We supply drives to machine builders, who bolt them into their own belt feeders, indexers and rack drives. Many have no room in line with the driven shaft, so we need a servo motor with gearbox whose output stands at right angles to the motor.

1. Motor of 100 W, reduction 5:1, on our existing servo drive: 200 V three-phase, 2.7 A continuous, 8 A peak. Encoder with 2048 lines a motor turn, index and commutation signals, 5 V.
2. Output at 600 rpm, endless both ways: at least 1.0 N m continuous and 3.0 N m peak. It must survive 6 N m briefly. Backlash 30 arcmin at most.
3. The output shaft takes 150 N radially at 9.5 mm from its tip, and 200 N pushed onto its tip.
4. Machine side: shaft 12 h6 x 20 with key 4 x 4 x 14 and an M5 end hole, tip 23 mm from the side face, axis 50 mm above the foot. Both side faces have a 35 h6 spigot 2 mm high and two M5, 8 deep, diagonally opposite on a 52 mm circle. The foot has three M5, 8 deep, on a 38 x 38 mm triangle.
5. Without leads, within 175 mm along the motor, 85 mm along the output shaft and 85 mm high. Mass 1.3 kg at most.
6. IP44, rooms up to 40 °C, no regreasing. The machine cools the foot like a 250 x 250 x 6 mm aluminium plate.
7. Loads never hang, so nothing need hold when power is off.
8. The motor comes off while the gearbox stays bolted down, and the gearbox body must accept other motors later. For our test bench the motor's face is 40 mm square, with a 30 mm pilot 2.5 mm high and two M4 clearance holes on a 46 mm circle.
9. About 1,000 a year, at a middle price. The maker machines metal and winds motors. Gear teeth can only be milled gap by gap, and can't be ground after hardening.

The designer's answer:

**What the brief asks of the drive**

At 5:1, 600 rpm at the output means 3000 rpm at the motor. There, 100 W is 0.318 N m. With a gear efficiency of 75%, the output has 0.318 x 5 x 0.75 = 1.19 N m, and 3.58 N m at three times the current. The hard cases are the 6 N m shock, the side load on the shaft, and heat in a motor only 40 mm square.

**Turning the corner**

1. *A worm set.* A bevel pair would waste less power. The 175 mm length leaves room for a crown wheel of about 55 mm, hence a pinion of 11 mm. But bevel teeth milled with a disc cutter are true at only one section of their length, and hardened ones couldn't be ground afterwards. A bronze wheel beds in against a polished steel worm. The price is up to 25 W of heat in the gear.

2. *Four starts on twenty teeth.* One start would leave the wheel five teeth. Four starts of module 1.5 on a 19 mm worm give a lead angle of atan(6/19) = 17.5°. Such a worm can be driven backwards, which item 7 allows, so there is no brake.

3. *Motor below the output shaft.* The shaft is 50 mm above the foot. With axes 25 mm apart, a motor above it would reach 50 + 25 + 20 = 95 mm, over the 85 allowed. Below, the 42 mm adapter clears the foot plane by 4 mm.

**Getting the wheel into a small housing**

4. *A pressed bush closes one side.* The wheel is 34.2 mm across and its room 34.6, so it can't enter through a 35 mm spigot that also holds a bearing. It enters through a 36 mm bore. An aluminium bush then closes this, carries the right bearing and forms the right spigot.

5. *Output bearings 15 x 28 x 7, centres 42 mm apart.* The side load acts 17.5 mm outside the right one, which carries 150 x 59.5/42 = 213 N. A push on the tip passes from the shaft's collar through the left bearing to a lip in the housing.

6. *A shim centres the wheel.* The throated wheel must sit in line with the worm. The shim is picked in steps of 0.05 mm, and the spacer on the other side afterwards.

**Holding the worm still along its axis**

7. *A double-row angular contact bearing, 8 x 22 x 11.* The worm's thrust is the wheel's tangential force: 1.19/0.015 = 79 N rated, 239 N peak, both ways. End play here becomes backlash. A common deep-groove bearing with some 0.1 mm would add 0.1/15 rad = 23 arcmin. This one has 0.011 mm at most, or 3 arcmin.

8. *Worm bonded on the motor shaft.* It is case-hardened 16MnCr5. The joint is 22.7 mm long on 8 mm, or 570 mm², so peak torque shears it at 950/(4 x 570) = 0.4 MPa. A 6 x 15 x 5 bearing supports the worm's far end. At 15 mm it is smaller than the worm's 15.4 mm root, and so passes the wheel.

9. *A separate adapter.* It fits the motor to the gearbox body, so another motor needs another adapter and worm but the same housing. It bears on the housing metal to metal round a recessed paper gasket, because the motor's heat leaves this way. A collar on the worm runs 0.2 mm from its bore and keeps grease back.

**100 W in a 40 mm square**

10. *Two corners hollowed along the motor.* The M4 screws sit 23 mm from the axis, and a key must reach them from behind. Hollows of 4.25 mm radius leave 23 - 4.25 - 17.5 = 1.25 mm of wall round a 35 mm stator, so the stator can't grow.

11. *Twelve separate teeth.* In a one-piece ring, a winding needle would have to work through slot mouths 1 mm wide. Teeth wound singly are open on both sides, and then slide together tongue in groove. Each is a stack of 68 sheets of 0.5 mm.

12. *Eight poles on one ring magnet, skewed by 15°.* That is one cogging period (360/24), so the rotor turns smoothly. The air gap is 0.3 mm.

13. *Winding.* A ring board joins the coils as four parallel deltas. Each coil carries 2.38/(4 x √3) = 0.34 A in 0.17 mm wire, which is 15 A/mm². At 14 ohm, twelve coils lose 20 W cold. This density is high, and makes the cooled foot necessary.

**Encoder and leads**

14. *Optical disc on the rotor's tail.* The 2048 lines give 2048 x 4 x 5 = 40,960 counts an output turn. The base turns by ±4° to set the commutation phase, and its screws are reached through notches in the board while the encoder runs.

15. *Both leads leave the top.* A rubber grommet seals each, and a crimped ferrule behind a wall takes its pull. The earth core ends on a bare spot face of the frame and has the most slack, so it is strained last.

**How the pieces are made at 1,000 a year**

- Housing, bush, adapter, flange and shield: 6061, milled or turned. In the housing, the seats of each shaft are bored in one clamping.
- Frame: 6063 extrusion, since the hollows run its whole length.
- Shafts: C45, turned and ground. Worm: threaded soft, hardened, then lapped and polished.
- Sheets: 816 a motor, the only piece that reaches stamping numbers.
- Encoder base, cover, cap and lead block: moulded in glass-filled PBT.
- Bought: bearings, rings, magnet, code disc, plugs, screws.

**Order of assembly, and taking the motor off**

1. Wind the teeth, close the ring and solder its board. Push the rubber bush for the power cores into the frame, then bond the stator in from the front, with the board's flat under the bush.
2. Connect the power lead; fit the cap, then the rotor with its flange, then the rear shield.
3. Fit the encoder, set its phase, and close the cover.
4. Press the support bearing onto the loose worm, so that the force doesn't pass through the motor's bearings. Then bond the worm on.
5. Build wheel, shim and spacer into the housing, press in the bush, and grease.
6. Wind the worm into mesh. Fit two M4 motor screws and two M3 cross screws.
7. Run both ways to bed the flanks.

To remove the motor, take out all four screws and wind it out with its adapter. The cross screws hold the adapter, and their tips could catch the worm.

**Check against the brief**

1. 100 W, 5:1, 200 V, 2.38 A of the drive's 2.7 and 7.1 A of its 8 at peak, 2048 lines, index and commutation signals, 5 V: met on paper; motor torque to be tested.
2. 3000/5 = 600 rpm: met. Torque of 1.19 and 3.58 N m: to be tested, as it rests on the 75%. 6 N m: the key at the shaft's end sees 1,000 N on 15 mm², 67 MPa, and the wheel's key 53 MPa; the teeth are to be tested. Backlash: 0.08/15 rad = 18 arcmin in the teeth plus 3, so 21 as designed. A wheel off centre changes this; to be tested.
3. Shaft loads: met. Bending where the 12 mm end begins is 150 x 10.5/170 = 9.3 MPa, or 28 with a threefold notch effect; C45 bears some 250 in rotating bending. Under both loads and the gear's, the left bearing sees about 0.56 x 110 + 1.5 x 233 = 410 N against a rating of 4,300 N, good for 32,000 h at 600 rpm.
4. Machine faces: shaft end 12 x 20 with its key and M5 hole, tip at 23 mm, axis at 50, spigots 35 x 2, M5 holes 8 deep on 52 and 38 mm: met. The shaft's blind end stands 0.5 mm past the left spigot, so a plate there needs a clear centre; the buyer must be asked, or the end shortened. Only 0.7 mm of metal remains above the motor-side foot hole.
5. Size: 158.4 x 75.5 x 75 mm over the screw heads, of 175 x 85 x 85, met. Mass: 1.15 kg estimated, of 1.3, met.
6. IP44: to be tested; there is no shaft seal besides the bearings' own. The worm's far bearing lies behind an open 12 mm hole, which needs a cap that isn't in the model yet. Heat: the coils should rise by some 80 K, to 120 °C. The wire is class F, good for 155 °C, but the liners are polyester film, good for only 130 °C, which leaves 10 K. To be tested. In free air the unit must be derated, and no sensor warns of overheating. So the drive's overload trip guards the coils, and is set to 2.38 A continuous: at the drive's own 2.7 A they would rise by 80 x (2.7/2.38)² = 103 K, to 143 °C. Before release, the heat test must also give the trip's delay at higher currents and a lower setting for free air, to cut the power before the coils reach 130 °C. Greased for life: to be tested.
7. No holding: met; the load can turn the motor.
8. Motor removal: met when the gearbox is bolted by its foot; a plate on a side face must leave the cross screw there free, which stays open until the buyer agrees. Bench face: 40 mm square, pilot 30 x 2.5, two 4.5 mm holes on 46: met. Other motors: possible with another adapter and worm, but the housing's M4 threads suit only a 46 mm circle, so a motor with another circle needs an adapter with threads of its own. One over 50 mm square would reach below the foot, 25 mm under its axis, and needs another housing or a raised foot.
9. Price: not costed; this must be done before release. Teeth unground after hardening: met. Milling the wheel gap by gap isn't shown: its flanks wrap round the worm, so a disc cutter won't do. A trial must prove a ball-nosed cutter for gaps little over 1 mm wide at the root.

design.py (build123d, millimetres) builds the pieces and their assembly, and ends with product, the parts list, where each made piece names the folder of its shop programs. Its other words: bodies: what moves as one, the first standing still; joins: how the copies of a body hold; joints: a tree, each at 0 in the pose drawn; couples: gears, screws, belts and cables; cables: drawn only; order: each copy with the way it comes from, and how far; show: about six seconds of the product at work; stands: false if it is held, hung or bolted down; mounted: what a wall, door or bench holds; carries: the load of its use; yearly: how many are made in a year; spec: the ratings, loads, sizes and flows of such a product; drives: what moves each axis; tools: tool points with their payload. Part 1 of 3:

FILE: design.py
"""Right-angle servo actuator: a 100 W, 40 mm AC servo motor with a 2048-line encoder on a 5:1 worm gearbox."""
import functools
import math

from build123d import *


# ---- Fits, threads and edges
SLIP, CLOSE_SLIP, GLUE_GAP = 0.03, 0.01, 0.02  # off the shaft: in general, on the spigots that line up the rotor, and under the worm
PRESS, LIGHT_PRESS = 0.05, 0.02  # on the shaft: in aluminium, and in the keyed bronze wheel
EDGE, LEAD_IN = 0.3, 0.5
PITCH = {2.5: 0.45, 3: 0.5, 4: 0.7, 5: 0.8}  # ISO metric coarse
CLEARANCE = {2.5: 2.9, 3: 3.4, 4: 4.5}
DRILL_POINT = 140
THREAD_SINK = 0.2  # chamfer at a tapped mouth
DRAFT, MOULD_R = 1, 0.5  # MOULD_R: in a moulding's inside corners

# ---- Bearings (bore, outside, width, inner ring's outside) and retaining rings (groove, thickness, groove's width, breadth)
OUTPUT_BEARING = (15, 28, 7, 19.2)  # 6902-2RS
SUPPORT_BEARING = (6, 15, 5, 8.9)  # 696-2RS: smaller than the worm's root, so that it passes the wheel on the worm's tip
FRONT_BEARING = (8, 22, 11, 12.5)  # 30/8-2RS C2, two rows in angular contact: takes the worm's thrust both ways, with 0.011 of end play at most
ROWS_APART = {FRONT_BEARING: 4.4}
REAR_BEARING = (6, 15, 5, 8.9)  # 696-2RS
SEAL_T, SEAL_SEAT, SEAL_RIM, SEAL_LIP = 0.5, 0.8, 0.25, 0.15  # rim and lip: how far each is pressed back
OUTPUT_RING = (14.3, 1, 1.1, 2.2)  # DIN 471, 15
ROTOR_RING = (7.6, 0.8, 0.9, 1.5)  # DIN 471, 8
FLANGE_RING = (23, 1, 1.1, 2.5)  # DIN 472, 22

# ---- Gear housing
HOUSING_W, HOUSING_H = 50, 75
HALF = HOUSING_W / 2
WORM_Z, CENTRES = 25, 25
OUTPUT_Z = WORM_Z + CENTRES
SPIGOT_D, SPIGOT_H = 35, 2  # 35 h6 pilot on both sides
LIP_D, LIP_T = 26, 2.5
BEARING_OUT = HALF + SPIGOT_H - LIP_T  # the output bearings' faces, from the mid-plane
BEARING_IN = BEARING_OUT - OUTPUT_BEARING[2]
WHEEL_ROOM_D, WHEEL_ROOM_END = 34.6, 17
BUSH_D, BUSH_DEPTH, BUSH_SUNK, BUSH_CLOSES = 36, 10, 0.1, 0.03  # the bush closes so much on its bearing as it is pressed in
SOCKET_D, SOCKET_DEPTH = 30, 10  # takes the adapter, and leaves the foot's hole under it blind
PAPER_D, PAPER_BORE, PAPER_T = 37, SOCKET_D + 0.4, 0.5
PAPER_SEAT_D, PAPER_SEAT = PAPER_D + 0.4, 0.4  # round this recess the adapter bears on metal, which takes the motor's heat
BOLT_THREAD = 6.1  # for the two screws that draw motor and adapter onto the housing
WORM_ROOM_D, WORM_ROOM_END = 26, 16  # holds the grease
SUPPORT_LIP_D, SUPPORT_LIP_T = 12, 1.5
SUPPORT_END = HALF - SUPPORT_LIP_T
MOUNT_D, MOUNT_DEPTH, MOUNT_PCD = 5, 8, 52
FOOT_PITCH, FOOT_DRILLED = 38, 9.3  # three M5 underneath, flat at the bottom
SMALL_D, SMALL_DEPTH, SMALL_PCD = 3, 6, 40  # four M3 round the left spigot
CROSS_D, CROSS_L, CROSS_BACK = 3, 14, 4  # ISO 14581 screws into the adapter
CROSS_HEAD, CROSS_RIM, CROSS_SUNK = 5.5, 0.25, 0.05
CROSS_SINK_D = CROSS_HEAD + 2 * (CROSS_RIM + CROSS_SUNK)

# ---- Worm (form ZA) and throated wheel
MODULE, STARTS, TEETH, WORM_PITCH_D, FLANK_ANGLE = 1.5, 4, 20, 19, 21  # module and angle in the worm's axial plane
RATIO = TEETH / STARTS
LEAD = STARTS * math.pi * MODULE
LEAD_ANGLE = math.degrees(math.atan(STARTS * MODULE / WORM_PITCH_D))
BACKLASH, TIP_CLEARANCE = 0.08, 0.3  # 18 of the 30 arcmin allowed; the front bearing's end play adds 3
WORM_D, WORM_ROOT_D, WORM_L = WORM_PITCH_D + 2 * MODULE, WORM_PITCH_D - 2 * (MODULE + TIP_CLEARANCE), 22
WHEEL_PITCH_D, WHEEL_D, THROAT_D = MODULE * TEETH, 34.2, 33.4
WHEEL_FACE, WHEEL_HUB_D, WHEEL_HUB_L = 10, 23, 16
SLINGER_FROM, SLINGER_END, WORM_NOSE_D = 23.5, 27.5, 12  # the slinger runs close in the adapter, and keeps the grease off the motor
NECK_D, NECK_END, NECK_R, JOURNAL_END = 8.5, 18, 1, 23.5
WORM_FLOOR, WORM_VENT_D = 4, 3

# ---- Output shaft: 12 h6 end with a DIN 6885 A key
SHAFT_D = OUTPUT_BEARING[0]
END_D, END_L, TIP, STUB = 12, 20, HALF + 23, 27.5
KEY_W, KEY_L, KEY_SEAT, KEY_FROM_TIP, KEY_OFF = 4, 14, 2.5, 3, 0.5
KEYWAY_W, HUB_KEYWAY = KEY_W - 0.02, 1.8  # P9 in the shaft, so that the keys sit tight
KEYS = ((KEY_OFF, SHAFT_D), (TIP - KEY_FROM_TIP - KEY_L / 2, END_D))  # middle of each key, and the diameter there
CENTRE_D = 2.5  # centre holes
SPACER_D, SPACER_BORE = 19, 15.1  # the shaft's collar on the wheel's other side has the same diameter
SPACER_L = BEARING_IN - WHEEL_HUB_L / 2  # picked in steps of 0.02, to leave the output bearings no end play
SHIM_D, SHIM_T = 21, 0.3  # DIN 988, between collar and wheel: picked in steps of 0.05, before the spacer, to centre the wheel's throat on the worm
COLLAR_FACE = WHEEL_HUB_L / 2 + SHIM_T  # from the mid-plane

# ---- Adapter. From here on, lengths run backward from the motor's face.
ADAPTER_W, ADAPTER_T, ADAPTER_CORNER = 42, 6, 4.3
FACE = HALF + ADAPTER_T  # motor's face to the output axis
ADAPTER_SPIGOT_L, NOSE_D, NOSE_L, RECESS = 9, 25, 1, 3
ADAPTER_BORE = WORM_D + 0.4  # passes over the worm
CROSS_S = HALF - CROSS_BACK - FACE

# ---- Motor: 40 mm flange, 30 pilot, two holes on a 46 circle, 8 x 25 shaft
MOTOR_W, PILOT_D, PILOT_H, BOLT_PCD, BOLT_D, BOLT_L = 40, 30, 2.5, 46, 4, 16
BOLT = BOLT_PCD / 2 / math.sqrt(2)
BOLTS = ((BOLT, BOLT), (-BOLT, -BOLT))
TIES = ((-BOLT, BOLT), (BOLT, -BOLT))
TIE_D, TIE_DEPTH, FRONT_TIE_L, REAR_TIE_L = 3, 7.5, 8, 10
TIE_SINK_D, TIE_SINK = 5.8, 3.2
CORNER_R, HOLLOW_R, HOLLOW_FLARE, HOLLOW_EDGE_R = 3, 4.25, 15, 1.5  # two corners are round, two hollowed for the bolts
FLANGE_T, FRAME_L, SHIELD_T = 5, 57.5, 4
FRAME_END = FLANGE_T + FRAME_L
SHIELD_END = FRAME_END + SHIELD_T
FLANGE_SPIGOT_L, FLANGE_HUB_D, FLANGE_END, FLANGE_LIP_D, FLANGE_LIP_T = 4, 25.4, 11.4, 18, 1
FRONT_S = FLANGE_LIP_T - PILOT_H  # front face of the front bearing
FRONT_END = FRONT_S + FRONT_BEARING[2]
REAR_BORE, SHIELD_SPIGOT_L, SHIELD_HUB_D, SHIELD_HUB_L = 33.4, 3, 20, 4.5
REAR_S = 59  # front face of the rear bearing
REAR_END = REAR_S + REAR_BEARING[2]
WAVE_GAP, WAVE_FREE, WAVE_T, WAVE_D, WAVE_BORE = 0.8, 1.2, 0.2, 14.7, 12
SHIELD_HOLE, BASE_PILOT_D, BASE_PILOT_H = 7, 12, 1.5

# ---- Stator and rotor: twelve teeth that are wound one by one and then closed to a ring, and eight poles
SLOTS, POLES = 12, 8
POLE_SKEW = 360 / math.lcm(SLOTS, POLES)  # the poles twist by one cogging period along the magnet, evenly about its middle, so that the rotor turns smoothly
TOOTH_ANGLES = [(k + 0.5) * 360 / SLOTS for k in range(SLOTS)]
STATOR_D, STATOR_BORE, SHEET_T, SHEETS, STACK_S = 35, 18.8, 0.5, 68, 16
SHEET_D = STATOR_D - SLIP  # bonded in: a shrink fit that held when hot would overstrain the frame's hollowed corners
STACK_L = SHEETS * SHEET_T
STACK_END = STACK_S + STACK_L
TOOTH_W, SHOE, YOKE, SLOT_MOUTH, SLOT_R = 2.7, 10.2, 15.5, 1, 0.3  # SHOE and YOKE: where the tooth begins and ends
TONGUE_H, TONGUE_R = 0.35, 0.5  # each tooth's yoke has a tongue on one side and a groove on the other
HALF_SLOT = 180 / SLOTS
LINER_T, LINER_LAP, CREEPAGE, LINER_PAST = 0.15, 1.5, 1.5, 4  # the liner stands past the iron by CREEPAGE, and by LINER_PAST round the coil's heads
INSULATOR_H, INSULATOR_WALL, INSULATOR_INNER_W, INSULATOR_OUTER_W = 4.2, 0.8, 3.8, 4.8
TURNS, WIRE, ENAMELLED = 220, 0.17, 0.19  # in ordered layers they fill 76% of the coil's 8.2 mm2
COIL_FROM, COIL_TO, COIL_GAPS = 10.4, 15.3, (0.36, 0.16)  # gaps: from the slot's middle, at both ends
TAIL_AT, TAIL_D, TAIL_APART = 13.2, 0.4, 0.5
RING_BOARD_D, RING_BOARD_BORE, RING_BOARD_T, RING_BOARD_FLAT = 32, 16.5, 1, 15.1  # the flat goes under the lead bush, and so clocks the stator
RING_BOARD_S = STACK_END + INSULATOR_H
PAD_R, COIL_HOLE, LEAD_HOLE = 13.5, 1.6, 1
LEAD_PADS = ((-4.8, 12.6), (0, 11.2), (4.8, 12.6))  # U, V, W
MOTOR_SHAFT_D, MOTOR_SHAFT_L = FRONT_BEARING[0], 25
SHOULDER_D, STOP_D, STOP_L, TAIL_SHAFT_D = 11, 15.5, 1, 8
ROTOR_D, MAGNET_BORE = 18.2, 14

# ---- Encoder
BASE_D, BASE_T, SHROUD_BORE = 29.2, 2, 26
SHROUD_GAPS = ((10, 115), (190, 305))  # from and to, degrees: for the base's screws, the hub's screw and the emitter's wires
BASE_SCREW_D, BASE_SCREW_L, BASE_SCREW_R, BASE_SCREW_ANGLE = 2.5, 6, 14, 25  # outside the disc, so that a key reaches them while the encoder runs
BASE_SLOT_ARC, BASE_EAR_W = 8, 5.2
POST_R, POST_D, POST_HOLE, POST_HOLE_DEPTH, POST_CORE_D, POST_CORE_H = 14.9, 4.6, 1.8, 7, 2.2, 5.4
PIN_R, PIN_ANGLE, PIN_D, PIN_H, PIN_HOLE = 13.7, -18, 1.2, 1.5, 1.3  # two pins place the board, and with it the receiver
TRACK_R, TOWER_W, TOWER_R, TOWER_H = 10, 7.4, 1.5, 10.8
EMITTER_D, EMITTER_RIM, EMITTER_RIM_T, EMITTER_L, EMITTER_LENS, EMITTER_LEGS = 4.7, 5.4, 0.4, 4.8, 1, 2.54  # TO-46
EMITTER_SEAT, WINDOW_D, WINDOW_L, WIRE_SLOT_W, WIRE_SLOT_H = 4.5, 3.2, 0.9, 3.8, 3.5
MASK_W, MASK_T, MASK_POCKET, MASK_SUNK, DISC_GAP = 4, 0.5, 4.05, 0.3, 0.2
MASK_SEAT = TOWER_H - MASK_SUNK
DISC_D, DISC_BORE, DISC_T, DISC_PLAY = 24, 8, 1, 0.2  # within this play the disc's track is centred on the hub's bore, under a microscope, and glued
DISC_S = SHIELD_END + MASK_SEAT + MASK_T + DISC_GAP
HUB_D, HUB_BORE, HUB_S, HUB_SPIGOT_L, SET_SCREW_D, SET_SCREW_L, SET_SCREW_AT = 11, 5, 69.5, 1.5, 2.5, 3, 4
HUB_L = DISC_S - HUB_S
TAIL_STEP, ROTOR_END = HUB_S - 0.5, 78  # the hub slides, and is locked with a feeler between disc and mask
FLAT_Y, FLAT_L = 2.1, 6  # under the hub's screw: it clocks the disc, and the magnet is magnetised from it
RECEIVER_W, RECEIVER_T, RECEIVER_GAP = 5, 0.9, 0.7
BOARD_S = DISC_S + DISC_T + RECEIVER_GAP + RECEIVER_T
BOARD_D, BOARD_T, BOARD_EAR_D, BOARD_HOLE, BOARD_NOTCH_D, BOARD_NOTCH_R = 30, 1.6, 5.4, 2.4, 5, 14.8
EMITTER_PADS, EMITTER_HOLE = ((-5.2, -12.2), (5.2, -12.2)), 0.8
WAYS, WAY_PITCH, SOCKET_Y, SOCKET_W, SOCKET_H, PLUG_H = 15, 1, -3, 2.9, 4.3, 6.3  # JST SH

# ---- Encoder cover and its lead outlet
GASKET_T, GASKET_GAP = 1, 0.8  # as cut, and as squeezed
RIM_W, GASKET_INSET = 0.8, 0.95  # cover and cap stand on a rim round their gaskets, which stops the screws
COVER_S, MOTOR_L = SHIELD_END, 100.5
COVER_L = MOTOR_L - COVER_S
COVER_WALL, COVER_DRAFT, COVER_CORNER_R, COVER_EDGE_R = 1.8, 0.5, 4.5, 0.8
COVER_PCD, COVER_SCREW_ANGLE, COVER_SCREW_D, COVER_SCREW_L = 38, 150, 3, 40
COVER_SCREW_HEAD = (5.5, 2)  # JIS B 1111
COVER_SINK_D, COVER_SINK, COVER_HOLE, TUBE_D = 7, 1.4, 3.3, 6.6
TIP_ROOM = 3  # in the frame, for the cover screws' tips
RELIEF_FROM, RELIEF_L, RELIEF_R = 12.7, 4.9, 2.2  # clears the shield's screws
CELL_FROM, CELL_WALL = 13, 1.3  # cored corner behind each relief
WASHER_D, WASHER_T, SPRING_WASHER_T = 6, 0.5, 0.8
OUTLET_X, OUTLET_S = -2.5, 91.3
BOSS_W, BOSS_L, BOSS_TOP, OUTLET_R = 23, 15, 24, 1
BLOCK_W, BLOCK_L, BLOCK_H, BLOCK_HOLE = 24, 16, 5, 9
BLOCK_SCREWS = ((-8, -4.2), (8, 4.2))
BLOCK_SCREW_D, BLOCK_SCREW_L, BLOCK_SINK_D, BLOCK_SINK = 2.5, 8, 5, 1.6
INSERT_D, INSERT_L, INSERT_HOLE_DEPTH = 3.5, 4, 5.1
BOSS_CELLS, BOSS_CELL_L, BOSS_CELL_W = ((-8.5, 2.5), (8.5, -2.5)), 7, 3  # core the boss out
ENCODER_LEAD_D, GLAND_D, GLAND_IN_BOSS, GLAND_IN_BLOCK, GLAND_SQUEEZE = 8, 11.5, 3, 2, 1  # the grommet in its gland
FERRULE_L, FERRULE_WALL = 2.5, 1.1  # crimped on each lead's sheath to take a pull

# ---- Power cap
CAP_X, CAP_S = -4, 47.3
CAP_W, CAP_L, CAP_H, CAP_WALL = 25, 25.5, 12.4, 1.7
CAP_SKIRT, CAP_TOP_W, CAP_BACK_H, CAP_BACK_CUT, CAP_R = 3.7, 21, 6.1, 6.2, 1.3
CAP_SCREW_X, CAP_SCREW_D, CAP_SCREW_L, CAP_SCREW_DEPTH = 9.6, 2.5, 8, 4.5
POCKET_W, POCKET_FLOOR, POCKET_WALL = 6.4, 5.4, 1.3
POWER_LEAD_D, POWER_LEAD_Z = 6.5, 6
GROMMET_NECK_W, GROMMET_W, GROMMET_L, GROMMET_SQUEEZE, NECK_SQUEEZE = 9, 15, 5.3, 0.9, 0.3
ANCHOR_Y, ANCHOR_T, ANCHOR_NOTCH = 4, 1.4, POWER_LEAD_D + 0.2  # the wall across the cap on which the ferrule bears
LEAD_SLOT_W, LEAD_SLOT_L, LEAD_SLOT_S = 13, 3.4, 56.1
LEAD_BUSH_WALL, LEAD_BUSH_L, LEAD_BUSH_GRIP, LEAD_BUSH_RIM, LEAD_BUSH_RIM_T = 0.8, 4.8, 0.2, 0.4, 0.8
TOP_THROUGH, EARTH_THROUGH = 6, 10  # how far down the holes in the frame's top are through its wall
EARTH_X, EARTH_S, EARTH_D, EARTH_L, LUG_T, LUG_REACH, LUG_ANGLE = -11.2, 55, 3, 6, 0.6, 7, 35
EARTH_SPOT_D, EARTH_SPOT, TOOTHED_T = 6.5, 0.2, 0.4  # a bare spot face and a toothed washer under the lug

# ---- Labels: length, height, and where their middles lie
LABEL_T, LABEL_R = 0.1, 1.3
RATING_LABEL, RATING_AT = (34, 25), (34.2, 3)
DISPOSAL_LABEL, DISPOSAL_AT = (19, 12), (84.2, 3)
WARNING_LABEL, WARNING_AT = (16, 11), (2, -1.5)

# ---- Plugs at the leads' ends: Mini Universal Mate-N-Lok
PLUG_PITCH, PLUG_WALL, PLUG_L, PLUG_NOSE = 4.14, 1.5, 14.7, 9
POWER_PLUG, POWER_PLUG_AT = (2, 2), (34, 92)
ENCODER_PLUG, ENCODER_PLUG_AT = (5, 3), (14, 96)

STANDING, HANGING = (Align.CENTER, Align.CENTER, Align.MIN), (Align.CENTER, Align.CENTER, Align.MAX)
MOTOR = Plane((0, -FACE, WORM_Z), x_dir=(1, 0, 0), z_dir=(0, -1, 0))
OUTPUT = Plane((0, 0, OUTPUT_Z), x_dir=(0, 1, 0), z_dir=(1, 0, 0))


def polar(r, degrees):
    return r * math.cos(math.radians(degrees)), r * math.sin(math.radians(degrees))


def slope(degrees):
    return math.tan(math.radians(degrees))


def on_top(x, s, y=MOTOR_W / 2):
    """The plane on the motor's top, in the motor's own coordinates."""
    return Plane((x, y, s), x_dir=(1, 0, 0), z_dir=(0, 1, 0))


COVER_SCREWS = [polar(COVER_PCD / 2, COVER_SCREW_ANGLE + a) for a in (0, 180)]
BASE_SCREWS = [polar(BASE_SCREW_R, BASE_SCREW_ANGLE + a) for a in (0, 180)]
POSTS = ((-POST_R, 0), (POST_R, 0))
PINS = [polar(PIN_R, PIN_ANGLE + a) for a in (0, 180)]
CAP_SCREWS = ((-CAP_SCREW_X, 0), (CAP_SCREW_X, 0))
MOUNTS = [(y, OUTPUT_Z + z) for y, z in (polar(MOUNT_PCD / 2, a) for a in (135, 315))]
SMALL_HOLES = [(y, OUTPUT_Z + z) for y, z in (polar(SMALL_PCD / 2, a) for a in range(45, 360, 90))]
FEET = ((-FOOT_PITCH / 2, FOOT_PITCH / 2), (FOOT_PITCH / 2, FOOT_PITCH / 2), (0, -FOOT_PITCH / 2))


# ================================================================ Shared features
def steps(*sections):
    """The side of a stepped shaft or bore as (diameter, z) points. Each section: diameter, from, to, and the chamfers at its ends (negative in a bore)."""
    points = []
    for d, start, end, first, last in sections:
        way = math.copysign(1, end - start)
        points += [(d - 2 * first, start), (d, start + way * abs(first))] if first else [(d, start)]
        points += [(d, end - way * abs(last)), (d - 2 * last, end)] if last else [(d, end)]
    return points


def half_section(outside, inside=None):
    """The sketch that is revolved about z: what lies between two sides, or between one and the axis."""
    inside = inside or [(0, outside[0][1]), (0, outside[-1][1])]
    with BuildSketch(Plane.XZ) as section:
        with BuildLine():
            Polyline(*dict.fromkeys((d / 2, z) for d, z in [*outside, *inside[::-1]]), close=True)
        make_face()
    return section.sketch


def revolved(outside, inside=None):
    with BuildPart() as body:
        revolve(half_section(outside, inside), Axis.Z)
    return body.part


def point_of(d):
    return d / 2 / slope(DRILL_POINT / 2)


def drill_depth(d, thread):
    """The tap drill's full diameter reaches two pitches past the thread."""
    return thread + 2 * PITCH[d]


def tapped(d, thread, through=False):
    """The room of a tapped hole that goes down from the origin."""
    core, deep = d - PITCH[d], drill_depth(d, thread)
    mouth = steps((d, 0, -thread, -THREAD_SINK, 0))
    return revolved(mouth if through else [*mouth, (core, -thread), (core, -deep), (0, -deep - point_of(core))])


def centre_hole(z, way):
    """The side of a 60 degree centre hole in the end at z."""
    return [(CENTRE_D, z), (0, z + way * CENTRE_D / 2 / slope(30))]


def rounded_polygon(corners):
    """A sketch through (x, y, radius) corners."""
    with BuildSketch() as outline:
        with BuildLine():
            Polyline(*[c[:2] for c in corners], close=True)
        make_face()
        for x, y, r in corners:
            if r:
                fillet(outline.vertices().sort_by_distance((x, y, 0))[0], r)
    return outline.sketch


def motor_corners(corner_r=CORNER_R, inset=0):
    """The motor's section, counter-clockwise: two corners round, two hollowed."""
    half, r = MOTOR_W / 2 - inset, HOLLOW_R + inset
    apex = BOLT - r / math.sin(math.radians(45 + HOLLOW_FLARE)) / math.sqrt(2)
    mouth = apex - (half - apex) * slope(HOLLOW_FLARE)
    edge_r = HOLLOW_EDGE_R - inset if inset < 1 else 0.8 + COVER_WALL - inset
    side = [(half, -half, corner_r - inset), (half, mouth, edge_r), (apex, apex, r), (mouth, half, edge_r)]
    return side + [(-x, -y, r) for x, y, r in side]


def square_corners(width, r):
    return [(x * width / 2, y * width / 2, r) for x, y in ((1, -1), (1, 1), (-1, 1), (-1, -1))]


def adapter_corners():
    half, short = ADAPTER_W / 2, ADAPTER_W / 2 - ADAPTER_CORNER
    side = [(half, -short, 0), (half, short, 0), (short, half, 0), (-short, half, 0)]
    return side + [(-x, -y, r) for x, y, r in side]


# ================================================================ Gearbox
WHEEL_BORE = steps((BUSH_D, HALF, HALF - BUSH_DEPTH, -LEAD_IN, 0), (WHEEL_ROOM_D, HALF - BUSH_DEPTH, -WHEEL_ROOM_END, 0, 0),
                   (OUTPUT_BEARING[1], -WHEEL_ROOM_END, -BEARING_OUT, -LEAD_IN, 0), (LIP_D, -BEARING_OUT, -HALF - SPIGOT_H, 0, -EDGE))
WORM_BORE = steps((PAPER_SEAT_D, -HALF, PAPER_SEAT - HALF, 0, 0), (SOCKET_D, PAPER_SEAT - HALF, SOCKET_DEPTH - HALF, -LEAD_IN, 0),
                  (WORM_ROOM_D, SOCKET_DEPTH - HALF, WORM_ROOM_END, 0, 0), (SUPPORT_BEARING[1], WORM_ROOM_END, SUPPORT_END, -LEAD_IN, 0), (SUPPORT_LIP_D, SUPPORT_END, HALF, 0, -EDGE))


def make_gear_housing():
    side = lambda way, y, z: Plane((way * HALF, y, z), z_dir=(way, 0, 0))
    with BuildPart() as housing:
        Box(HOUSING_W, HOUSING_W, HOUSING_H, align=STANDING)
        chamfer(housing.edges(), EDGE)
        with Locations(side(-1, 0, OUTPUT_Z)):
            add(revolved(steps((SPIGOT_D, 0, SPIGOT_H, 0, EDGE))))
        with Locations(OUTPUT):
            add(revolved(WHEEL_BORE), mode=Mode.SUBTRACT)
        with Locations(Plane((0, 0, WORM_Z), x_dir=(0, 0, -1), z_dir=(0, 1, 0))):
            add(revolved(WORM_BORE), mode=Mode.SUBTRACT)
        with Locations(*[side(way, y, z) for way in (-1, 1) for y, z in MOUNTS]):
            add(tapped(MOUNT_D, MOUNT_DEPTH), mode=Mode.SUBTRACT)
        with Locations(*[Plane((x, y, 0), z_dir=(0, 0, -1)) for x, y in FEET]):
            add(tapped(MOUNT_D, MOUNT_DEPTH, through=True), mode=Mode.SUBTRACT)
            Hole((MOUNT_D - PITCH[MOUNT_D]) / 2, FOOT_DRILLED)
        with Locations(*[Plane((x, -HALF, WORM_Z + z), z_dir=(0, -1, 0)) for x, z in BOLTS]):
            add(tapped(BOLT_D, BOLT_THREAD), mode=Mode.SUBTRACT)
        with Locations(*[side(-1, y, z) for y, z in SMALL_HOLES]):
            add(tapped(SMALL_D, SMALL_DEPTH), mode=Mode.SUBTRACT)
        with Locations(*[side(way, CROSS_BACK - HALF, WORM_Z) for way in (-1, 1)]):
            CounterSinkHole(CLEARANCE[CROSS_D] / 2, CROSS_SINK_D / 2, CROSS_L, 90)
    return housing.part


BUSH_L = BUSH_DEPTH + SPIGOT_H
BUSH_OUTSIDE = steps((BUSH_D + PRESS, 0, BUSH_DEPTH - BUSH_SUNK, 0.2, 0), (SPIGOT_D, BUSH_DEPTH - BUSH_SUNK, BUSH_L, 0, EDGE))
BUSH_SEAT = BUSH_L - LIP_T
BUSH_INSIDE = steps((OUTPUT_BEARING[1] + BUSH_CLOSES, 0, BUSH_SEAT, -LEAD_IN, 0), (LIP_D, BUSH_SEAT, BUSH_L, 0, -EDGE))


def make_bearing_bush():
    # Closes the bore through which the wheel goes in, and forms the right spigot
    with BuildPart() as bush:
        revolve(half_section(BUSH_OUTSIDE, BUSH_INSIDE), Axis.Z)
    return bush.part


OUTPUT_SIDE = steps((SHAFT_D, -STUB, -BEARING_IN, LEAD_IN, 0), (SPACER_D, -BEARING_IN, -COLLAR_FACE, EDGE, EDGE), (SHAFT_D + LIGHT_PRESS, -COLLAR_FACE, WHEEL_HUB_L / 2, 0, 0),
                    (SHAFT_D, WHEEL_HUB_L / 2, TIP - END_L, 0, LEAD_IN), (END_D, TIP - END_L, TIP, 0, LEAD_IN))
OUTPUT_GROOVES = (-BEARING_OUT - OUTPUT_RING[1], BEARING_OUT + OUTPUT_RING[1] - OUTPUT_RING[2])  # each ring bears on its groove's far wall


def make_output_shaft():
    with BuildPart() as shaft:
        revolve(half_section(OUTPUT_SIDE), Axis.Z)
        with Locations(*[(0, 0, z) for z in OUTPUT_GROOVES]):
            add(revolved([(SHAFT_D + 1, 0), (SHAFT_D + 1, OUTPUT_RING[2])], [(OUTPUT_RING[0], 0), (OUTPUT_RING[0], OUTPUT_RING[2])]), mode=Mode.SUBTRACT)
        for z, d in KEYS:
            with BuildSketch(Plane((d / 2 - KEY_SEAT, 0, z), x_dir=(0, 0, 1), z_dir=(1, 0, 0))):
                SlotOverall(KEY_L, KEYWAY_W)
            extrude(amount=KEY_W, mode=Mode.SUBTRACT)
        with Locations((0, 0, TIP)):
            add(tapped(MOUNT_D, MOUNT_DEPTH), mode=Mode.SUBTRACT)
        revolve(half_section(centre_hole(-STUB, 1)), Axis.Z, mode=Mode.SUBTRACT)
    return shaft.part


def thread_half_width(r):
    """Half the worm's thread along its axis at radius r, before the backlash comes off."""
    return math.pi * MODULE / 4 - (r - WORM_PITCH_D / 2) * slope(FLANK_ANGLE)


def meshing_point(z, side, reach):
    """Radius and angle of the point on the wheel that one side of the thread touches, in the plane z, where that thread reaches so far out from the worm's axis."""
    r, screw, pitch_r = math.hypot(reach, z), LEAD / math.tau, WHEEL_PITCH_D / 2
    along = side * thread_half_width(r) + screw * math.atan2(z, reach)
    lean = side * slope(FLANK_ANGLE) * reach / r + screw * z / r ** 2
    x = CENTRES - reach
    y = (pitch_r - x) / lean  # here the thread's normal goes through the pitch point
    return math.hypot(x, y), math.degrees(math.atan2(y, x) - (y - along) / pitch_r)


def wheel_flank(z, side, count=7):
    """One flank of the gap on the x axis in the plane z, from its foot to past the rim."""
    foot = tip = math.sqrt(((WORM_D + TIP_CLEARANCE) / 2) ** 2 - z ** 2)
    for step in (2 / 2 ** k for k in range(20)):
        tip -= step * (meshing_point(z, side, tip - step)[0] < WHEEL_D / 2 + EDGE)
    return [polar(*meshing_point(z, side, foot + (tip - foot) * k / (count - 1))) for k in range(count)]


def wheel_root(z):
    """The four poles of the curve that joins the flanks' feet, clear of the worm's tip."""
    feet = [Vector(wheel_flank(z, side)[0]) for side in (-1, 1)]
    root = CENTRES - math.sqrt((WORM_D / 2 + TIP_CLEARANCE) ** 2 - z ** 2)
    deep = root - ((feet[0] + feet[1]).length / 2 - root) / 3
    return [feet[0], *[foot.normalized() * deep for foot in feet], feet[1]]


def wheel_gap():
    """The room that the worm's thread sweeps out between two teeth."""
    with BuildPart() as gap:
        for z in ((WHEEL_FACE / 2 + EDGE) * k / 4 for k in range(-4, 5)):
            with BuildSketch(Plane.XY.offset(z)):
                with BuildLine():
                    flanks = [Spline(*wheel_flank(z, side)) for side in (-1, 1)]
                    Bezier(*wheel_root(z))
                    Line(flanks[0] @ 1, flanks[1] @ 1)
                make_face()
        loft()
    return gap.part


THROAT_R = CENTRES - THROAT_D / 2
WHEEL_OUTSIDE = steps((WHEEL_HUB_D, -WHEEL_HUB_L / 2, -WHEEL_FACE / 2, EDGE, 0), (WHEEL_D, -WHEEL_FACE / 2, WHEEL_FACE / 2, EDGE, EDGE), (WHEEL_HUB_D, WHEEL_FACE / 2, WHEEL_HUB_L / 2, 0, EDGE))
WHEEL_INSIDE = steps((SHAFT_D, -WHEEL_HUB_L / 2, WHEEL_HUB_L / 2, -LEAD_IN, -LEAD_IN))
GAPS = [(k + 0.5) * 360 / TEETH for k in range(TEETH)]


def make_worm_wheel():
    # Rim, root and flanks wrap round the worm, so that each tooth bears along a line.
    gap = wheel_gap()
    with BuildPart() as wheel:
        revolve(half_section(WHEEL_OUTSIDE, WHEEL_INSIDE), Axis.Z)
        Torus(CENTRES, THROAT_R, mode=Mode.SUBTRACT)
        with PolarLocations(0, TEETH, GAPS[0]):
            add(gap, mode=Mode.SUBTRACT)
        Box(SHAFT_D / 2 + HUB_KEYWAY, KEY_W, WHEEL_HUB_L, align=(Align.MIN, Align.CENTER, Align.CENTER), mode=Mode.SUBTRACT)
    return wheel.part


SPACER_OUTSIDE = steps((SPACER_D, 0, SPACER_L, EDGE, EDGE))
SPACER_INSIDE = steps((SPACER_BORE, 0, SPACER_L, -EDGE, -EDGE))


def make_spacer():
    with BuildPart() as spacer:
        revolve(half_section(SPACER_OUTSIDE, SPACER_INSIDE), Axis.Z)
    return spacer.part


WORM_GROOVE = round(math.pi * MODULE - 2 * thread_half_width(WORM_ROOT_D / 2) + BACKLASH, 2)  # at the root
WORM_END = FACE + FRONT_S - ROTOR_RING[1]  # it butts on the rotor's ring, and holds that against the bearing
THREAD_END = (WORM_D - WORM_ROOT_D) / 2 + 0.2  # the cone at each end of the thread
WORM_OUTSIDE = steps((SUPPORT_BEARING[0], -JOURNAL_END, -NECK_END, LEAD_IN, 0), (NECK_D, -NECK_END, -WORM_L / 2, EDGE, 0), (WORM_D, -WORM_L / 2, WORM_L / 2, THREAD_END, THREAD_END),
                     (WORM_D, SLINGER_FROM - THREAD_END, SLINGER_END, THREAD_END, EDGE), (WORM_NOSE_D, SLINGER_END, WORM_END, 0, EDGE))
WORM_INSIDE = [*steps((WORM_VENT_D, -JOURNAL_END, WORM_FLOOR - point_of(MOTOR_SHAFT_D - WORM_VENT_D), -EDGE, 0)), *steps((MOTOR_SHAFT_D, WORM_FLOOR, WORM_END, 0, -EDGE))]


def make_worm():
    # Four right-hand starts. The small bore lets the air out while it is glued on. After hardening its flanks are lapped and polished, in place of thread grinding
    root, past = WORM_ROOT_D / 2, WORM_D / 2 + EDGE
    wide = WORM_GROOVE / 2 + (past - root) * slope(FLANK_ANGLE)
    with BuildSketch(Plane.XZ) as section:
        Polygon((root, -WORM_GROOVE / 2), (past, -wide), (past, wide), (root, WORM_GROOVE / 2), align=None)
    groove = sweep(section.sketch, Helix(LEAD, LEAD, root), is_frenet=True)
    with BuildPart() as worm:
        revolve(half_section(WORM_OUTSIDE, WORM_INSIDE), Axis.Z)
        fillet(worm.edges().filter_by(GeomType.CIRCLE).sort_by_distance((0, NECK_D / 2, -WORM_L / 2))[0], NECK_R)
        for start in range(STARTS):
            for turn in (-1, 0):
                with Locations(Location((0, 0, turn * LEAD), start * 360 / STARTS)):
                    add(groove, mode=Mode.SUBTRACT)
    return worm.part


ADAPTER_END = -ADAPTER_T - ADAPTER_SPIGOT_L - NOSE_L
ADAPTER_SPIGOT = steps((NOSE_D, ADAPTER_END, ADAPTER_END + NOSE_L, EDGE, 0), (SOCKET_D - CLOSE_SLIP, ADAPTER_END + NOSE_L, -ADAPTER_T, LEAD_IN, 0))
ADAPTER_INSIDE = steps((ADAPTER_BORE, ADAPTER_END, -RECESS, -EDGE, 0), (PILOT_D, -RECESS, 0, 0, -LEAD_IN))
CROSS_THREAD = (SOCKET_D - ADAPTER_BORE) / 2 + 1


def make_adapter():
    with BuildPart() as adapter:
        extrude(rounded_polygon(adapter_corners()), -ADAPTER_T)
        chamfer(adapter.edges().group_by(Axis.Z)[-1], EDGE)
        revolve(half_section(ADAPTER_SPIGOT), Axis.Z)
        revolve(half_section(ADAPTER_INSIDE), Axis.Z, mode=Mode.SUBTRACT)
        with Locations(*BOLTS):
            Hole(CLEARANCE[BOLT_D] / 2)
        with Locations(*[Plane((way * SOCKET_D / 2, 0, CROSS_S), z_dir=(way, 0, 0)) for way in (-1, 1)]):
            Hole(CROSS_D / 2, CROSS_THREAD)
    return adapter.part


def make_paper_gasket():
    with BuildPart() as gasket:
        with BuildSketch():
            Circle(PAPER_D / 2)
            Circle(PAPER_BORE / 2, mode=Mode.SUBTRACT)
        extrude(amount=PAPER_T)
    return gasket.part


# ================================================================ Motor
FLANGE_GROOVE = FRONT_END + FLANGE_RING[1] - FLANGE_RING[2]  # the bearing is bonded in against its lip, and the ring backs it
FLANGE_PILOT = steps((PILOT_D - CLOSE_SLIP, -PILOT_H, 0, EDGE, 0))
FLANGE_HUB = steps((STATOR_D - CLOSE_SLIP, FLANGE_T, FLANGE_T + FLANGE_SPIGOT_L, 0, LEAD_IN), (FLANGE_HUB_D, FLANGE_T + FLANGE_SPIGOT_L, FLANGE_END, 0, LEAD_IN))
FLANGE_INSIDE = steps((FLANGE_LIP_D, -PILOT_H, FRONT_S, -EDGE, 0), (FRONT_BEARING[1], FRONT_S, FLANGE_END, 0, -EDGE))


def make_front_flange():
    with BuildPart() as flange:
        extrude(rounded_polygon(square_corners(MOTOR_W, CORNER_R)), FLANGE_T)
        chamfer(flange.edges().group_by(Axis.Z)[0], EDGE)
        revolve(half_section(FLANGE_PILOT), Axis.Z)
        revolve(half_section(FLANGE_HUB), Axis.Z)
        revolve(half_section(FLANGE_INSIDE), Axis.Z, mode=Mode.SUBTRACT)
        with Locations((0, 0, FLANGE_GROOVE)):
            Cylinder(FLANGE_RING[0] / 2, FLANGE_RING[2], align=STANDING, mode=Mode.SUBTRACT)
        with Locations(*BOLTS):
            Hole(CLEARANCE[BOLT_D] / 2)
        with Locations(*[Plane((x, y, 0), z_dir=(0, 0, -1)) for x, y in TIES]):
            CounterBoreHole(CLEARANCE[TIE_D] / 2, TIE_SINK_D / 2, TIE_SINK)
    return flange.part


FRAME_INSIDE = steps((STATOR_D, FLANGE_T, STACK_END, -LEAD_IN, 0), (REAR_BORE, STACK_END, FRAME_END, 0, -EDGE))


def make_motor_frame():
    with BuildPart() as frame:
        with BuildSketch(Plane.XY.offset(FLANGE_T)):
            add(rounded_polygon(motor_corners()))
        extrude(amount=FRAME_L)
        chamfer(frame.edges().group_by(Axis.Z)[0] + frame.edges().group_by(Axis.Z)[-1], EDGE)
        revolve(half_section(FRAME_INSIDE), Axis.Z, mode=Mode.SUBTRACT)
        with Locations(*[Plane((x, y, s), z_dir=(0, 0, way)) for x, y in TIES for s, way in ((FLANGE_T, -1), (FRAME_END, 1))]):
            add(tapped(TIE_D, TIE_DEPTH), mode=Mode.SUBTRACT)
        with Locations(*[(x, y, FRAME_END) for x, y in COVER_SCREWS]):
            add(revolved([(CLEARANCE[COVER_SCREW_D], 0), (CLEARANCE[COVER_SCREW_D], -TIP_ROOM), (0, -TIP_ROOM - point_of(CLEARANCE[COVER_SCREW_D]))]), mode=Mode.SUBTRACT)
        with Locations(on_top(CAP_X - CAP_SCREW_X, CAP_S)):
            add(tapped(CAP_SCREW_D, CAP_SCREW_DEPTH), mode=Mode.SUBTRACT)
        with Locations(on_top(CAP_X + CAP_SCREW_X, CAP_S)):
            add(tapped(CAP_SCREW_D, TOP_THROUGH, through=True), mode=Mode.SUBTRACT)
        with Locations(on_top(EARTH_X, EARTH_S)):
            Hole(EARTH_SPOT_D / 2, EARTH_SPOT)
            with Locations((0, 0, -EARTH_SPOT)):
                add(tapped(EARTH_D, EARTH_THROUGH, through=True), mode=Mode.SUBTRACT)
        with BuildSketch(on_top(0, LEAD_SLOT_S)):
            SlotOverall(LEAD_SLOT_W, LEAD_SLOT_L)
        extrude(amount=-TOP_THROUGH, mode=Mode.SUBTRACT)
    return frame.part


def beside(x, apart=0):
    """How far across the tooth on the x axis a point lies that keeps so far from the slot's middle."""
    return x * slope(HALF_SLOT) - apart / math.cos(math.radians(HALF_SLOT))


def tooth_side(way):
    """One side of the tooth on the x axis as (x, y, radius) corners, from within the bore to beyond the yoke."""
    inner, outer = STATOR_BORE / 2 - 1, SHEET_D / 2
    joint = (math.hypot(YOKE, beside(YOKE)) + outer) / 2
    tongue = polar(joint, HALF_SLOT + way * math.degrees(TONGUE_H / joint))
    side = [(inner, beside(inner, SLOT_MOUTH / 2), 0), (SHOE, beside(SHOE, SLOT_MOUTH / 2), SLOT_R), (SHOE, TOOTH_W / 2, SLOT_R), (YOKE, TOOTH_W / 2, SLOT_R),
            (YOKE, beside(YOKE), 0), (*tongue, TONGUE_R), (*polar(outer, HALF_SLOT), 0), (*polar(outer + 1, HALF_SLOT), 0)]
    return [(x, way * y, r) for x, y, r in side]


def make_lamination():
    """One tooth with its share of the yoke."""
    # The strip comes coated with an insulating, self-bonding varnish.
    with BuildPart() as lamination:
        with BuildSketch():
            add(rounded_polygon(tooth_side(-1) + tooth_side(1)[::-1]))
            Circle(SHEET_D / 2, mode=Mode.INTERSECT)
            Circle(STATOR_BORE / 2, mode=Mode.SUBTRACT)
        extrude(amount=SHEET_T)
    return lamination.part


def make_insulator():
    """Stands on one end of a tooth, between its liners, with y upward: a bar for the wire to cross, and two flanges that keep the coil in."""
    bar = [(-TOOTH_W / 2, 0, 0), (TOOTH_W / 2, 0, 0), (TOOTH_W / 2, CREEPAGE, MOULD_R), (-TOOTH_W / 2, CREEPAGE, MOULD_R)]
    with BuildPart() as insulator:
        with BuildSketch(Plane((SHOE, 0, 0), x_dir=(0, 0, -1), z_dir=(1, 0, 0))):
            add(rounded_polygon(bar))
        extrude(amount=YOKE - SHOE)
        for x, width in ((SHOE - INSULATOR_WALL, INSULATOR_INNER_W), (YOKE, INSULATOR_OUTER_W)):
            with Locations((x, 0)):
                Box(INSULATOR_WALL, INSULATOR_H, width, align=(Align.MIN, Align.MIN, Align.CENTER))
    return insulator.part


def liner_corners(inset):
    """One face of the liner: the inner flap, the tooth's shoe, flank and yoke, and the outer flap, which laps over the inner one."""
    shoe, flank, yoke, r = SHOE + inset, TOOTH_W / 2 + inset, YOKE - inset, 2 * LINER_T - inset
    lapped = LINER_T + SLIP + inset
    on_flap = lambda along, apart: tuple(Vector(SHOE, beside(SHOE)) + Vector(polar(along, HALF_SLOT)) + Vector(polar(apart, HALF_SLOT - 90)))[:2]
    return [(*on_flap(LINER_T + LINER_LAP, lapped), 0), (shoe, beside(shoe, lapped), r), (shoe, flank, r), (yoke, flank, r), (yoke, beside(yoke, inset), r), (*on_flap(LINER_T, inset), 0)]


def make_slot_liner():
    """Polyester film that wraps one side of a coil; its flaps are folded shut after the winding, and part the phases."""
    with BuildPart() as liner:
        extrude(rounded_polygon(liner_corners(0) + liner_corners(LINER_T)[::-1]), STACK_L / 2 + LINER_PAST, both=True)
        low = [(SHOE - 1, 0), (YOKE + 1, 0), (YOKE + 1, TOOTH_W / 2 + 2 * LINER_T), (YOKE - 1, TOOTH_W / 2 + 2 * LINER_T), *[(x, beside(x, LINER_T + SLIP / 2)) for x in (YOKE - 1, SHOE - 1)]]
        for way in (-1, 1):
            with BuildSketch(Plane.XY.offset(way * (STACK_L / 2 + CREEPAGE))):
                Polygon(*low, align=None)
            extrude(amount=way * LINER_PAST, mode=Mode.SUBTRACT)
    return liner.part


def make_coil():
    """Wound round the tooth on the x axis, with both tails standing up into the ring board."""
    window_w, window_l = TOOTH_W + 2 * LINER_T, STACK_L + 2 * CREEPAGE
    with BuildPart() as coil:
        for x, gap in zip((COIL_FROM, COIL_TO), COIL_GAPS):
            build = beside(x, gap) - window_w / 2
            with BuildSketch(Plane.YZ.offset(x)):
                RectangleRounded(window_w + 2 * build, window_l + 2 * build, build)
        loft()
        with BuildSketch(Plane.YZ):
            Rectangle(window_w, window_l)
        extrude(amount=YOKE, mode=Mode.SUBTRACT)
        with Locations(*[(TAIL_AT, way * beside(TAIL_AT, TAIL_APART), STACK_L / 2) for way in (-1, 1)]):
            Cylinder(TAIL_D / 2, INSULATOR_H + RING_BOARD_T + EDGE, align=STANDING)
    return coil.part


def ring_board_outline():
    with BuildSketch() as outline:
        Circle(RING_BOARD_D / 2)
        split(bisect_by=Plane.XZ.offset(-RING_BOARD_FLAT))
    return outline.sketch


def make_ring_board():
    with BuildPart() as board:
        with BuildSketch():
            add(ring_board_outline())
            Circle(RING_BOARD_BORE / 2, mode=Mode.SUBTRACT)
            with PolarLocations(PAD_R, SLOTS):
                Circle(COIL_HOLE / 2, mode=Mode.SUBTRACT)
            with Locations(*LEAD_PADS):
                Circle(LEAD_HOLE / 2, mode=Mode.SUBTRACT)
        extrude(amount=RING_BOARD_T)
    return board.part


ROTOR_GROOVE = FRONT_S - ROTOR_RING[1]
ROTOR_GROOVE_END = ROTOR_GROOVE + ROTOR_RING[2]
ROTOR_SIDE = steps((MOTOR_SHAFT_D - GLUE_GAP, -MOTOR_SHAFT_L, ROTOR_GROOVE, LEAD_IN, 0), (MOTOR_SHAFT_D, ROTOR_GROOVE, FRONT_END, 0, 0),
                   (SHOULDER_D, FRONT_END, STACK_S - STOP_L, EDGE, 0), (STOP_D, STACK_S - STOP_L, STACK_S, EDGE, 0), (MAGNET_BORE - 2 * SLIP, STACK_S, STACK_END, 0, EDGE),
                   (TAIL_SHAFT_D, STACK_END, REAR_S, 0, EDGE), (REAR_BEARING[0], REAR_S, TAIL_STEP, 0, EDGE), (HUB_BORE - CLOSE_SLIP, TAIL_STEP, ROTOR_END, 0, EDGE))


def make_rotor_shaft():
    with BuildPart() as shaft:
        revolve(half_section(ROTOR_SIDE), Axis.Z)
        revolve(half_section(*[[(d, ROTOR_GROOVE), (d, ROTOR_GROOVE_END)] for d in (MOTOR_SHAFT_D + 1, ROTOR_RING[0])]), Axis.Z, mode=Mode.SUBTRACT)
        for z, way in ((-MOTOR_SHAFT_L, 1), (ROTOR_END, -1)):
            revolve(half_section(centre_hole(z, way)), Axis.Z, mode=Mode.SUBTRACT)
        with Locations(on_top(0, HUB_S + SET_SCREW_AT, FLAT_Y)):
            Box(HUB_BORE, FLAT_L, HUB_BORE, align=STANDING, mode=Mode.SUBTRACT)
    return shaft.part


SHIELD_S = FRAME_END - SHIELD_HUB_L
SHIELD_FRONT = steps((SHIELD_HUB_D, SHIELD_S, FRAME_END - SHIELD_SPIGOT_L, EDGE, 0), (REAR_BORE - CLOSE_SLIP, FRAME_END - SHIELD_SPIGOT_L, FRAME_END, LEAD_IN, 0))
SHIELD_PILOT = steps((BASE_PILOT_D, SHIELD_END, SHIELD_END + BASE_PILOT_H, 0, EDGE))
SHIELD_INSIDE = steps((REAR_BEARING[1], SHIELD_S, REAR_END + WAVE_GAP, -LEAD_IN, 0), (SHIELD_HOLE, REAR_END + WAVE_GAP, SHIELD_END + BASE_PILOT_H, 0, -EDGE))
BASE_THREAD = 5


def make_rear_shield():
    with BuildPart() as shield:
        with BuildSketch(Plane.XY.offset(FRAME_END)):
            add(rounded_polygon(motor_corners()))
        extrude(amount=SHIELD_T)
        chamfer(shield.edges().group_by(Axis.Z)[-1], EDGE)
        revolve(half_section(SHIELD_FRONT), Axis.Z)
        revolve(half_section(SHIELD_PILOT), Axis.Z)
        revolve(half_section(SHIELD_INSIDE), Axis.Z, mode=Mode.SUBTRACT)
        with Locations(Plane.XY.offset(SHIELD_END)):
            with Locations(*TIES):
                Hole(CLEARANCE[TIE_D] / 2)
            with Locations(*COVER_SCREWS):
                add(tapped(COVER_SCREW_D, SHIELD_T, through=True), mode=Mode.SUBTRACT)
            with Locations(*BASE_SCREWS):
                add(tapped(BASE_SCREW_D, BASE_THREAD), mode=Mode.SUBTRACT)
    return shield.part


# ================================================================ Encoder
BASE_H = BOARD_S - SHIELD_END


def emitter_room():
    """The emitter's seat and window in the tower, and the way out for its wires."""
    roof = MASK_SEAT - WINDOW_L
    with BuildPart() as room:
        with Locations((0, -TRACK_R)):
            add(revolved([(EMITTER_RIM + 0.3, 0), (EMITTER_RIM + 0.2, EMITTER_SEAT), (EMITTER_D + 0.2, EMITTER_SEAT), (EMITTER_D + 0.1, roof), (WINDOW_D, roof), (WINDOW_D, MASK_SEAT)]))
        with BuildSketch():
            with Locations((0, -TRACK_R)):
                Rectangle(WIRE_SLOT_W, BASE_D / 2 - TRACK_R + 1, align=(Align.CENTER, Align.MAX))
        extrude(amount=WIRE_SLOT_H, taper=DRAFT)
    return room.part


def arc_slots(r, angle, arc, width):
    """Two curved slots that lie opposite each other."""
    with BuildSketch() as slots:
        for at in (angle, angle + 180):
            SlotArc(Edge.make_circle(r, start_angle=at - arc / 2, end_angle=at + arc / 2), width)
    return slots.sketch

def make_encoder_base():
    """A floor with two slotted ears, a shroud round the disc, posts and pins for the board, and a tower for the emitter with a pocket for its mask."""
    lean = BASE_H * slope(COVER_DRAFT)
    with BuildPart() as base:
        revolve(half_section([(BASE_D, 0), (BASE_D - 2 * lean, BASE_H)], [(SHROUD_BORE - 2 * lean, 0), (SHROUD_BORE, BASE_H)]), Axis.Z)
        for start, end in SHROUD_GAPS:
            with BuildSketch(Plane.XY.offset(BASE_H)):
                Polygon((0, 0), *[polar(BASE_D, a) for a in (start, (start + end) / 2, end)], align=None)
            extrude(amount=BASE_T - BASE_H, taper=DRAFT, mode=Mode.SUBTRACT)
        Cylinder((SHROUD_BORE + BASE_D) / 4, BASE_T, align=STANDING)
        extrude(arc_slots(BASE_SCREW_R, BASE_SCREW_ANGLE, BASE_SLOT_ARC, BASE_EAR_W), BASE_T)
        with Locations(*POSTS):
            Cone(POST_D / 2 + lean, POST_D / 2, BASE_H, align=STANDING)
        with Locations(*[(x, y, BASE_H) for x, y in POSTS]):
            Cone(POST_HOLE / 2 - POST_HOLE_DEPTH * slope(COVER_DRAFT), POST_HOLE / 2, POST_HOLE_DEPTH, align=HANGING, mode=Mode.SUBTRACT)
        with Locations(*POSTS):
            Cone(POST_CORE_D / 2 + lean, POST_CORE_D / 2, POST_CORE_H, align=STANDING, mode=Mode.SUBTRACT)
        with Locations(*[(x, y, BASE_H) for x, y in PINS]):
            add(revolved(steps((PIN_D, 0, PIN_H, 0, 0.2))))
        with BuildSketch(), Locations((0, -TRACK_R)):
            RectangleRounded(TOWER_W + 2 * lean, TOWER_W + 2 * lean, TOWER_R)
        extrude(amount=TOWER_H, taper=COVER_DRAFT)
        with Locations((0, -TRACK_R, MASK_SEAT)):
            Box(MASK_POCKET, MASK_POCKET, MASK_SUNK, align=STANDING, mode=Mode.SUBTRACT)
        add(emitter_room(), mode=Mode.SUBTRACT)
        with BuildSketch():
            Circle(BASE_PILOT_D / 2 + SLIP)
            add(arc_slots(BASE_SCREW_R, BASE_SCREW_ANGLE, BASE_SLOT_ARC, CLEARANCE[BASE_SCREW_D]))
        extrude(amount=BASE_T, mode=Mode.SUBTRACT)
    return base.part


HUB_OUTSIDE = steps((HUB_D, 0, HUB_L, EDGE, 0), (DISC_BORE - DISC_PLAY, HUB_L, HUB_L + HUB_SPIGOT_L, 0, EDGE))
HUB_INSIDE = steps((HUB_BORE, 0, HUB_L + HUB_SPIGOT_L, -0.2, 0))


def make_disc_hub():
    with BuildPart() as hub:
        revolve(half_section(HUB_OUTSIDE, HUB_INSIDE), Axis.Z)
        with BuildSketch(on_top(0, SET_SCREW_AT, 0)):
            Circle(SET_SCREW_D / 2)
        extrude(amount=HUB_D, mode=Mode.SUBTRACT)
    return hub.part


def board_outline():
    """A disc drawn out to an ear over each post, and notched over the base's screws."""
    touch = math.degrees(math.acos((BOARD_D - BOARD_EAR_D) / 2 / POST_R))
    with BuildSketch() as outline:
        with BuildLine():
            ears = [CenterArc(polar(POST_R, at), BOARD_EAR_D / 2, at - touch, 2 * touch) for at in (0, 180)]
            sides = [CenterArc((0, 0), BOARD_D / 2, at + touch, 180 - 2 * touch) for at in (0, 180)]
            for k in (0, 1):
                Line(ears[k] @ 1, sides[k] @ 0)
                Line(sides[k] @ 1, ears[1 - k] @ 0)
        make_face()
        with PolarLocations(BOARD_NOTCH_R, 2, BASE_SCREW_ANGLE):
            Circle(BOARD_NOTCH_D / 2, mode=Mode.SUBTRACT)
    return outline.sketch


def make_encoder_board():
    with BuildPart() as board:
        extrude(board_outline(), BOARD_T)
        with Locations(*POSTS):
            Hole(BOARD_HOLE / 2)
        with Locations(*PINS):
            Hole(PIN_HOLE / 2)
        with Locations(*EMITTER_PADS):
            Hole(EMITTER_HOLE / 2)
    return board.part


def corner_prisms(start, end, r, high, lean):
    """Two rounded squares on the cover's round corners, from start to end off both centre lines; each side leans in by lean on the way up."""
    with BuildPart() as prisms:
        for way in (-1, 1):
            for z, inset in ((0, 0), (high, lean)):
                with BuildSketch(Plane.XY.offset(z)), Locations((-way * (start + end) / 2, way * (start + end) / 2)):
                    RectangleRounded(end - start - 2 * inset, end - start - 2 * inset, r - inset)
            loft(ruled=True)
    return prisms.part


COVER_DEPTH = COVER_L - COVER_WALL
COVER_LEAN = COVER_DEPTH * slope(COVER_DRAFT)


def cover_shell(inset, high):
    """The cover's drafted outside, or what lies inset within it."""
    with BuildPart() as shell:
        for z in (0, high):
            with BuildSketch(Plane.XY.offset(z)):
                add(rounded_polygon(motor_corners(COVER_CORNER_R, inset + z * slope(COVER_DRAFT))))
        loft(ruled=True)
    return shell.part


def cover_reliefs(end=MOTOR_W / 2 + 3):
    return corner_prisms(RELIEF_FROM, end, RELIEF_R, RELIEF_L, RELIEF_L * slope(DRAFT))


@functools.cache
def cover_room():
    """The cover's inside, between the screws' tubes and the cored corners."""
    with BuildPart() as room:
        add(cover_shell(COVER_WALL, COVER_DEPTH))
        with Locations(*COVER_SCREWS):
            Cone(TUBE_D / 2, TUBE_D / 2 + COVER_LEAN, COVER_DEPTH, align=STANDING, mode=Mode.SUBTRACT)
        add(corner_prisms(RELIEF_FROM - CELL_WALL, MOTOR_W, RELIEF_R + CELL_WALL, COVER_DEPTH, -COVER_LEAN), mode=Mode.SUBTRACT)
        fillet(room.edges().group_by(Axis.Z)[-1], MOULD_R)
    return room.part


OUTLET = on_top(OUTLET_X, OUTLET_S - COVER_S, BOSS_TOP)
BOSS_H = BOSS_TOP - MOTOR_W / 2 + 1  # it stands a little way in the wall


def make_encoder_cover():
    with BuildPart() as cover:
        add(cover_shell(0, COVER_L))
        fillet(cover.edges().group_by(Axis.Z)[-1], COVER_EDGE_R)
        with BuildSketch(OUTLET.offset(-BOSS_H)):
            RectangleRounded(BOSS_W, BOSS_L, OUTLET_R)
        extrude(amount=BOSS_H, taper=DRAFT)
        add(cover_room(), mode=Mode.SUBTRACT)
        extrude(rounded_polygon(motor_corners(COVER_CORNER_R, RIM_W)), GASKET_GAP, mode=Mode.SUBTRACT)
        add(corner_prisms(CELL_FROM, MOTOR_W / 2 - COVER_WALL, RELIEF_R, COVER_DEPTH, COVER_LEAN), mode=Mode.SUBTRACT)
        add(cover_reliefs(), mode=Mode.SUBTRACT)
        with Locations(*COVER_SCREWS):
            add(revolved([(COVER_HOLE + 2 * COVER_LEAN, 0), (COVER_HOLE, COVER_L - COVER_SINK), (COVER_SINK_D, COVER_L - COVER_SINK), (COVER_SINK_D + 0.1, COVER_L)]), mode=Mode.SUBTRACT)
        with Locations(OUTLET):
            add(revolved([(GLAND_D + 0.1, 0), (GLAND_D, -GLAND_IN_BOSS), (ENCODER_LEAD_D + 0.4, -GLAND_IN_BOSS), (ENCODER_LEAD_D + 0.3, -BOSS_H - COVER_WALL)]), mode=Mode.SUBTRACT)
            with Locations(*BLOCK_SCREWS):
                Cylinder(INSERT_D / 2, INSERT_L, align=HANGING, mode=Mode.SUBTRACT)
                Cylinder(CLEARANCE[BLOCK_SCREW_D] / 2, INSERT_HOLE_DEPTH, align=HANGING, mode=Mode.SUBTRACT)
        with BuildSketch(OUTLET), Locations(*BOSS_CELLS):
            SlotOverall(BOSS_CELL_L, BOSS_CELL_W, rotation=90)
        extrude(amount=-INSERT_L, taper=DRAFT, mode=Mode.SUBTRACT)
    return cover.part


COVER_GASKET_BORE = 32


def make_cover_gasket():
    with BuildPart() as gasket:
        with BuildSketch():
            add(rounded_polygon(motor_corners(COVER_CORNER_R, GASKET_INSET)))
            add(cover_reliefs().faces().group_by(Axis.Z)[0], mode=Mode.SUBTRACT)
            Circle(COVER_GASKET_BORE / 2, mode=Mode.SUBTRACT)
            add(arc_slots(POST_R, 0, BASE_SLOT_ARC, BOARD_EAR_D), mode=Mode.SUBTRACT)
            add(arc_slots(BASE_SCREW_R, BASE_SCREW_ANGLE, 2 * BASE_SLOT_ARC, BOARD_EAR_D), mode=Mode.SUBTRACT)
            with Locations(*COVER_SCREWS):
                Circle(COVER_HOLE / 2, mode=Mode.SUBTRACT)
        extrude(amount=GASKET_T)
    return gasket.part
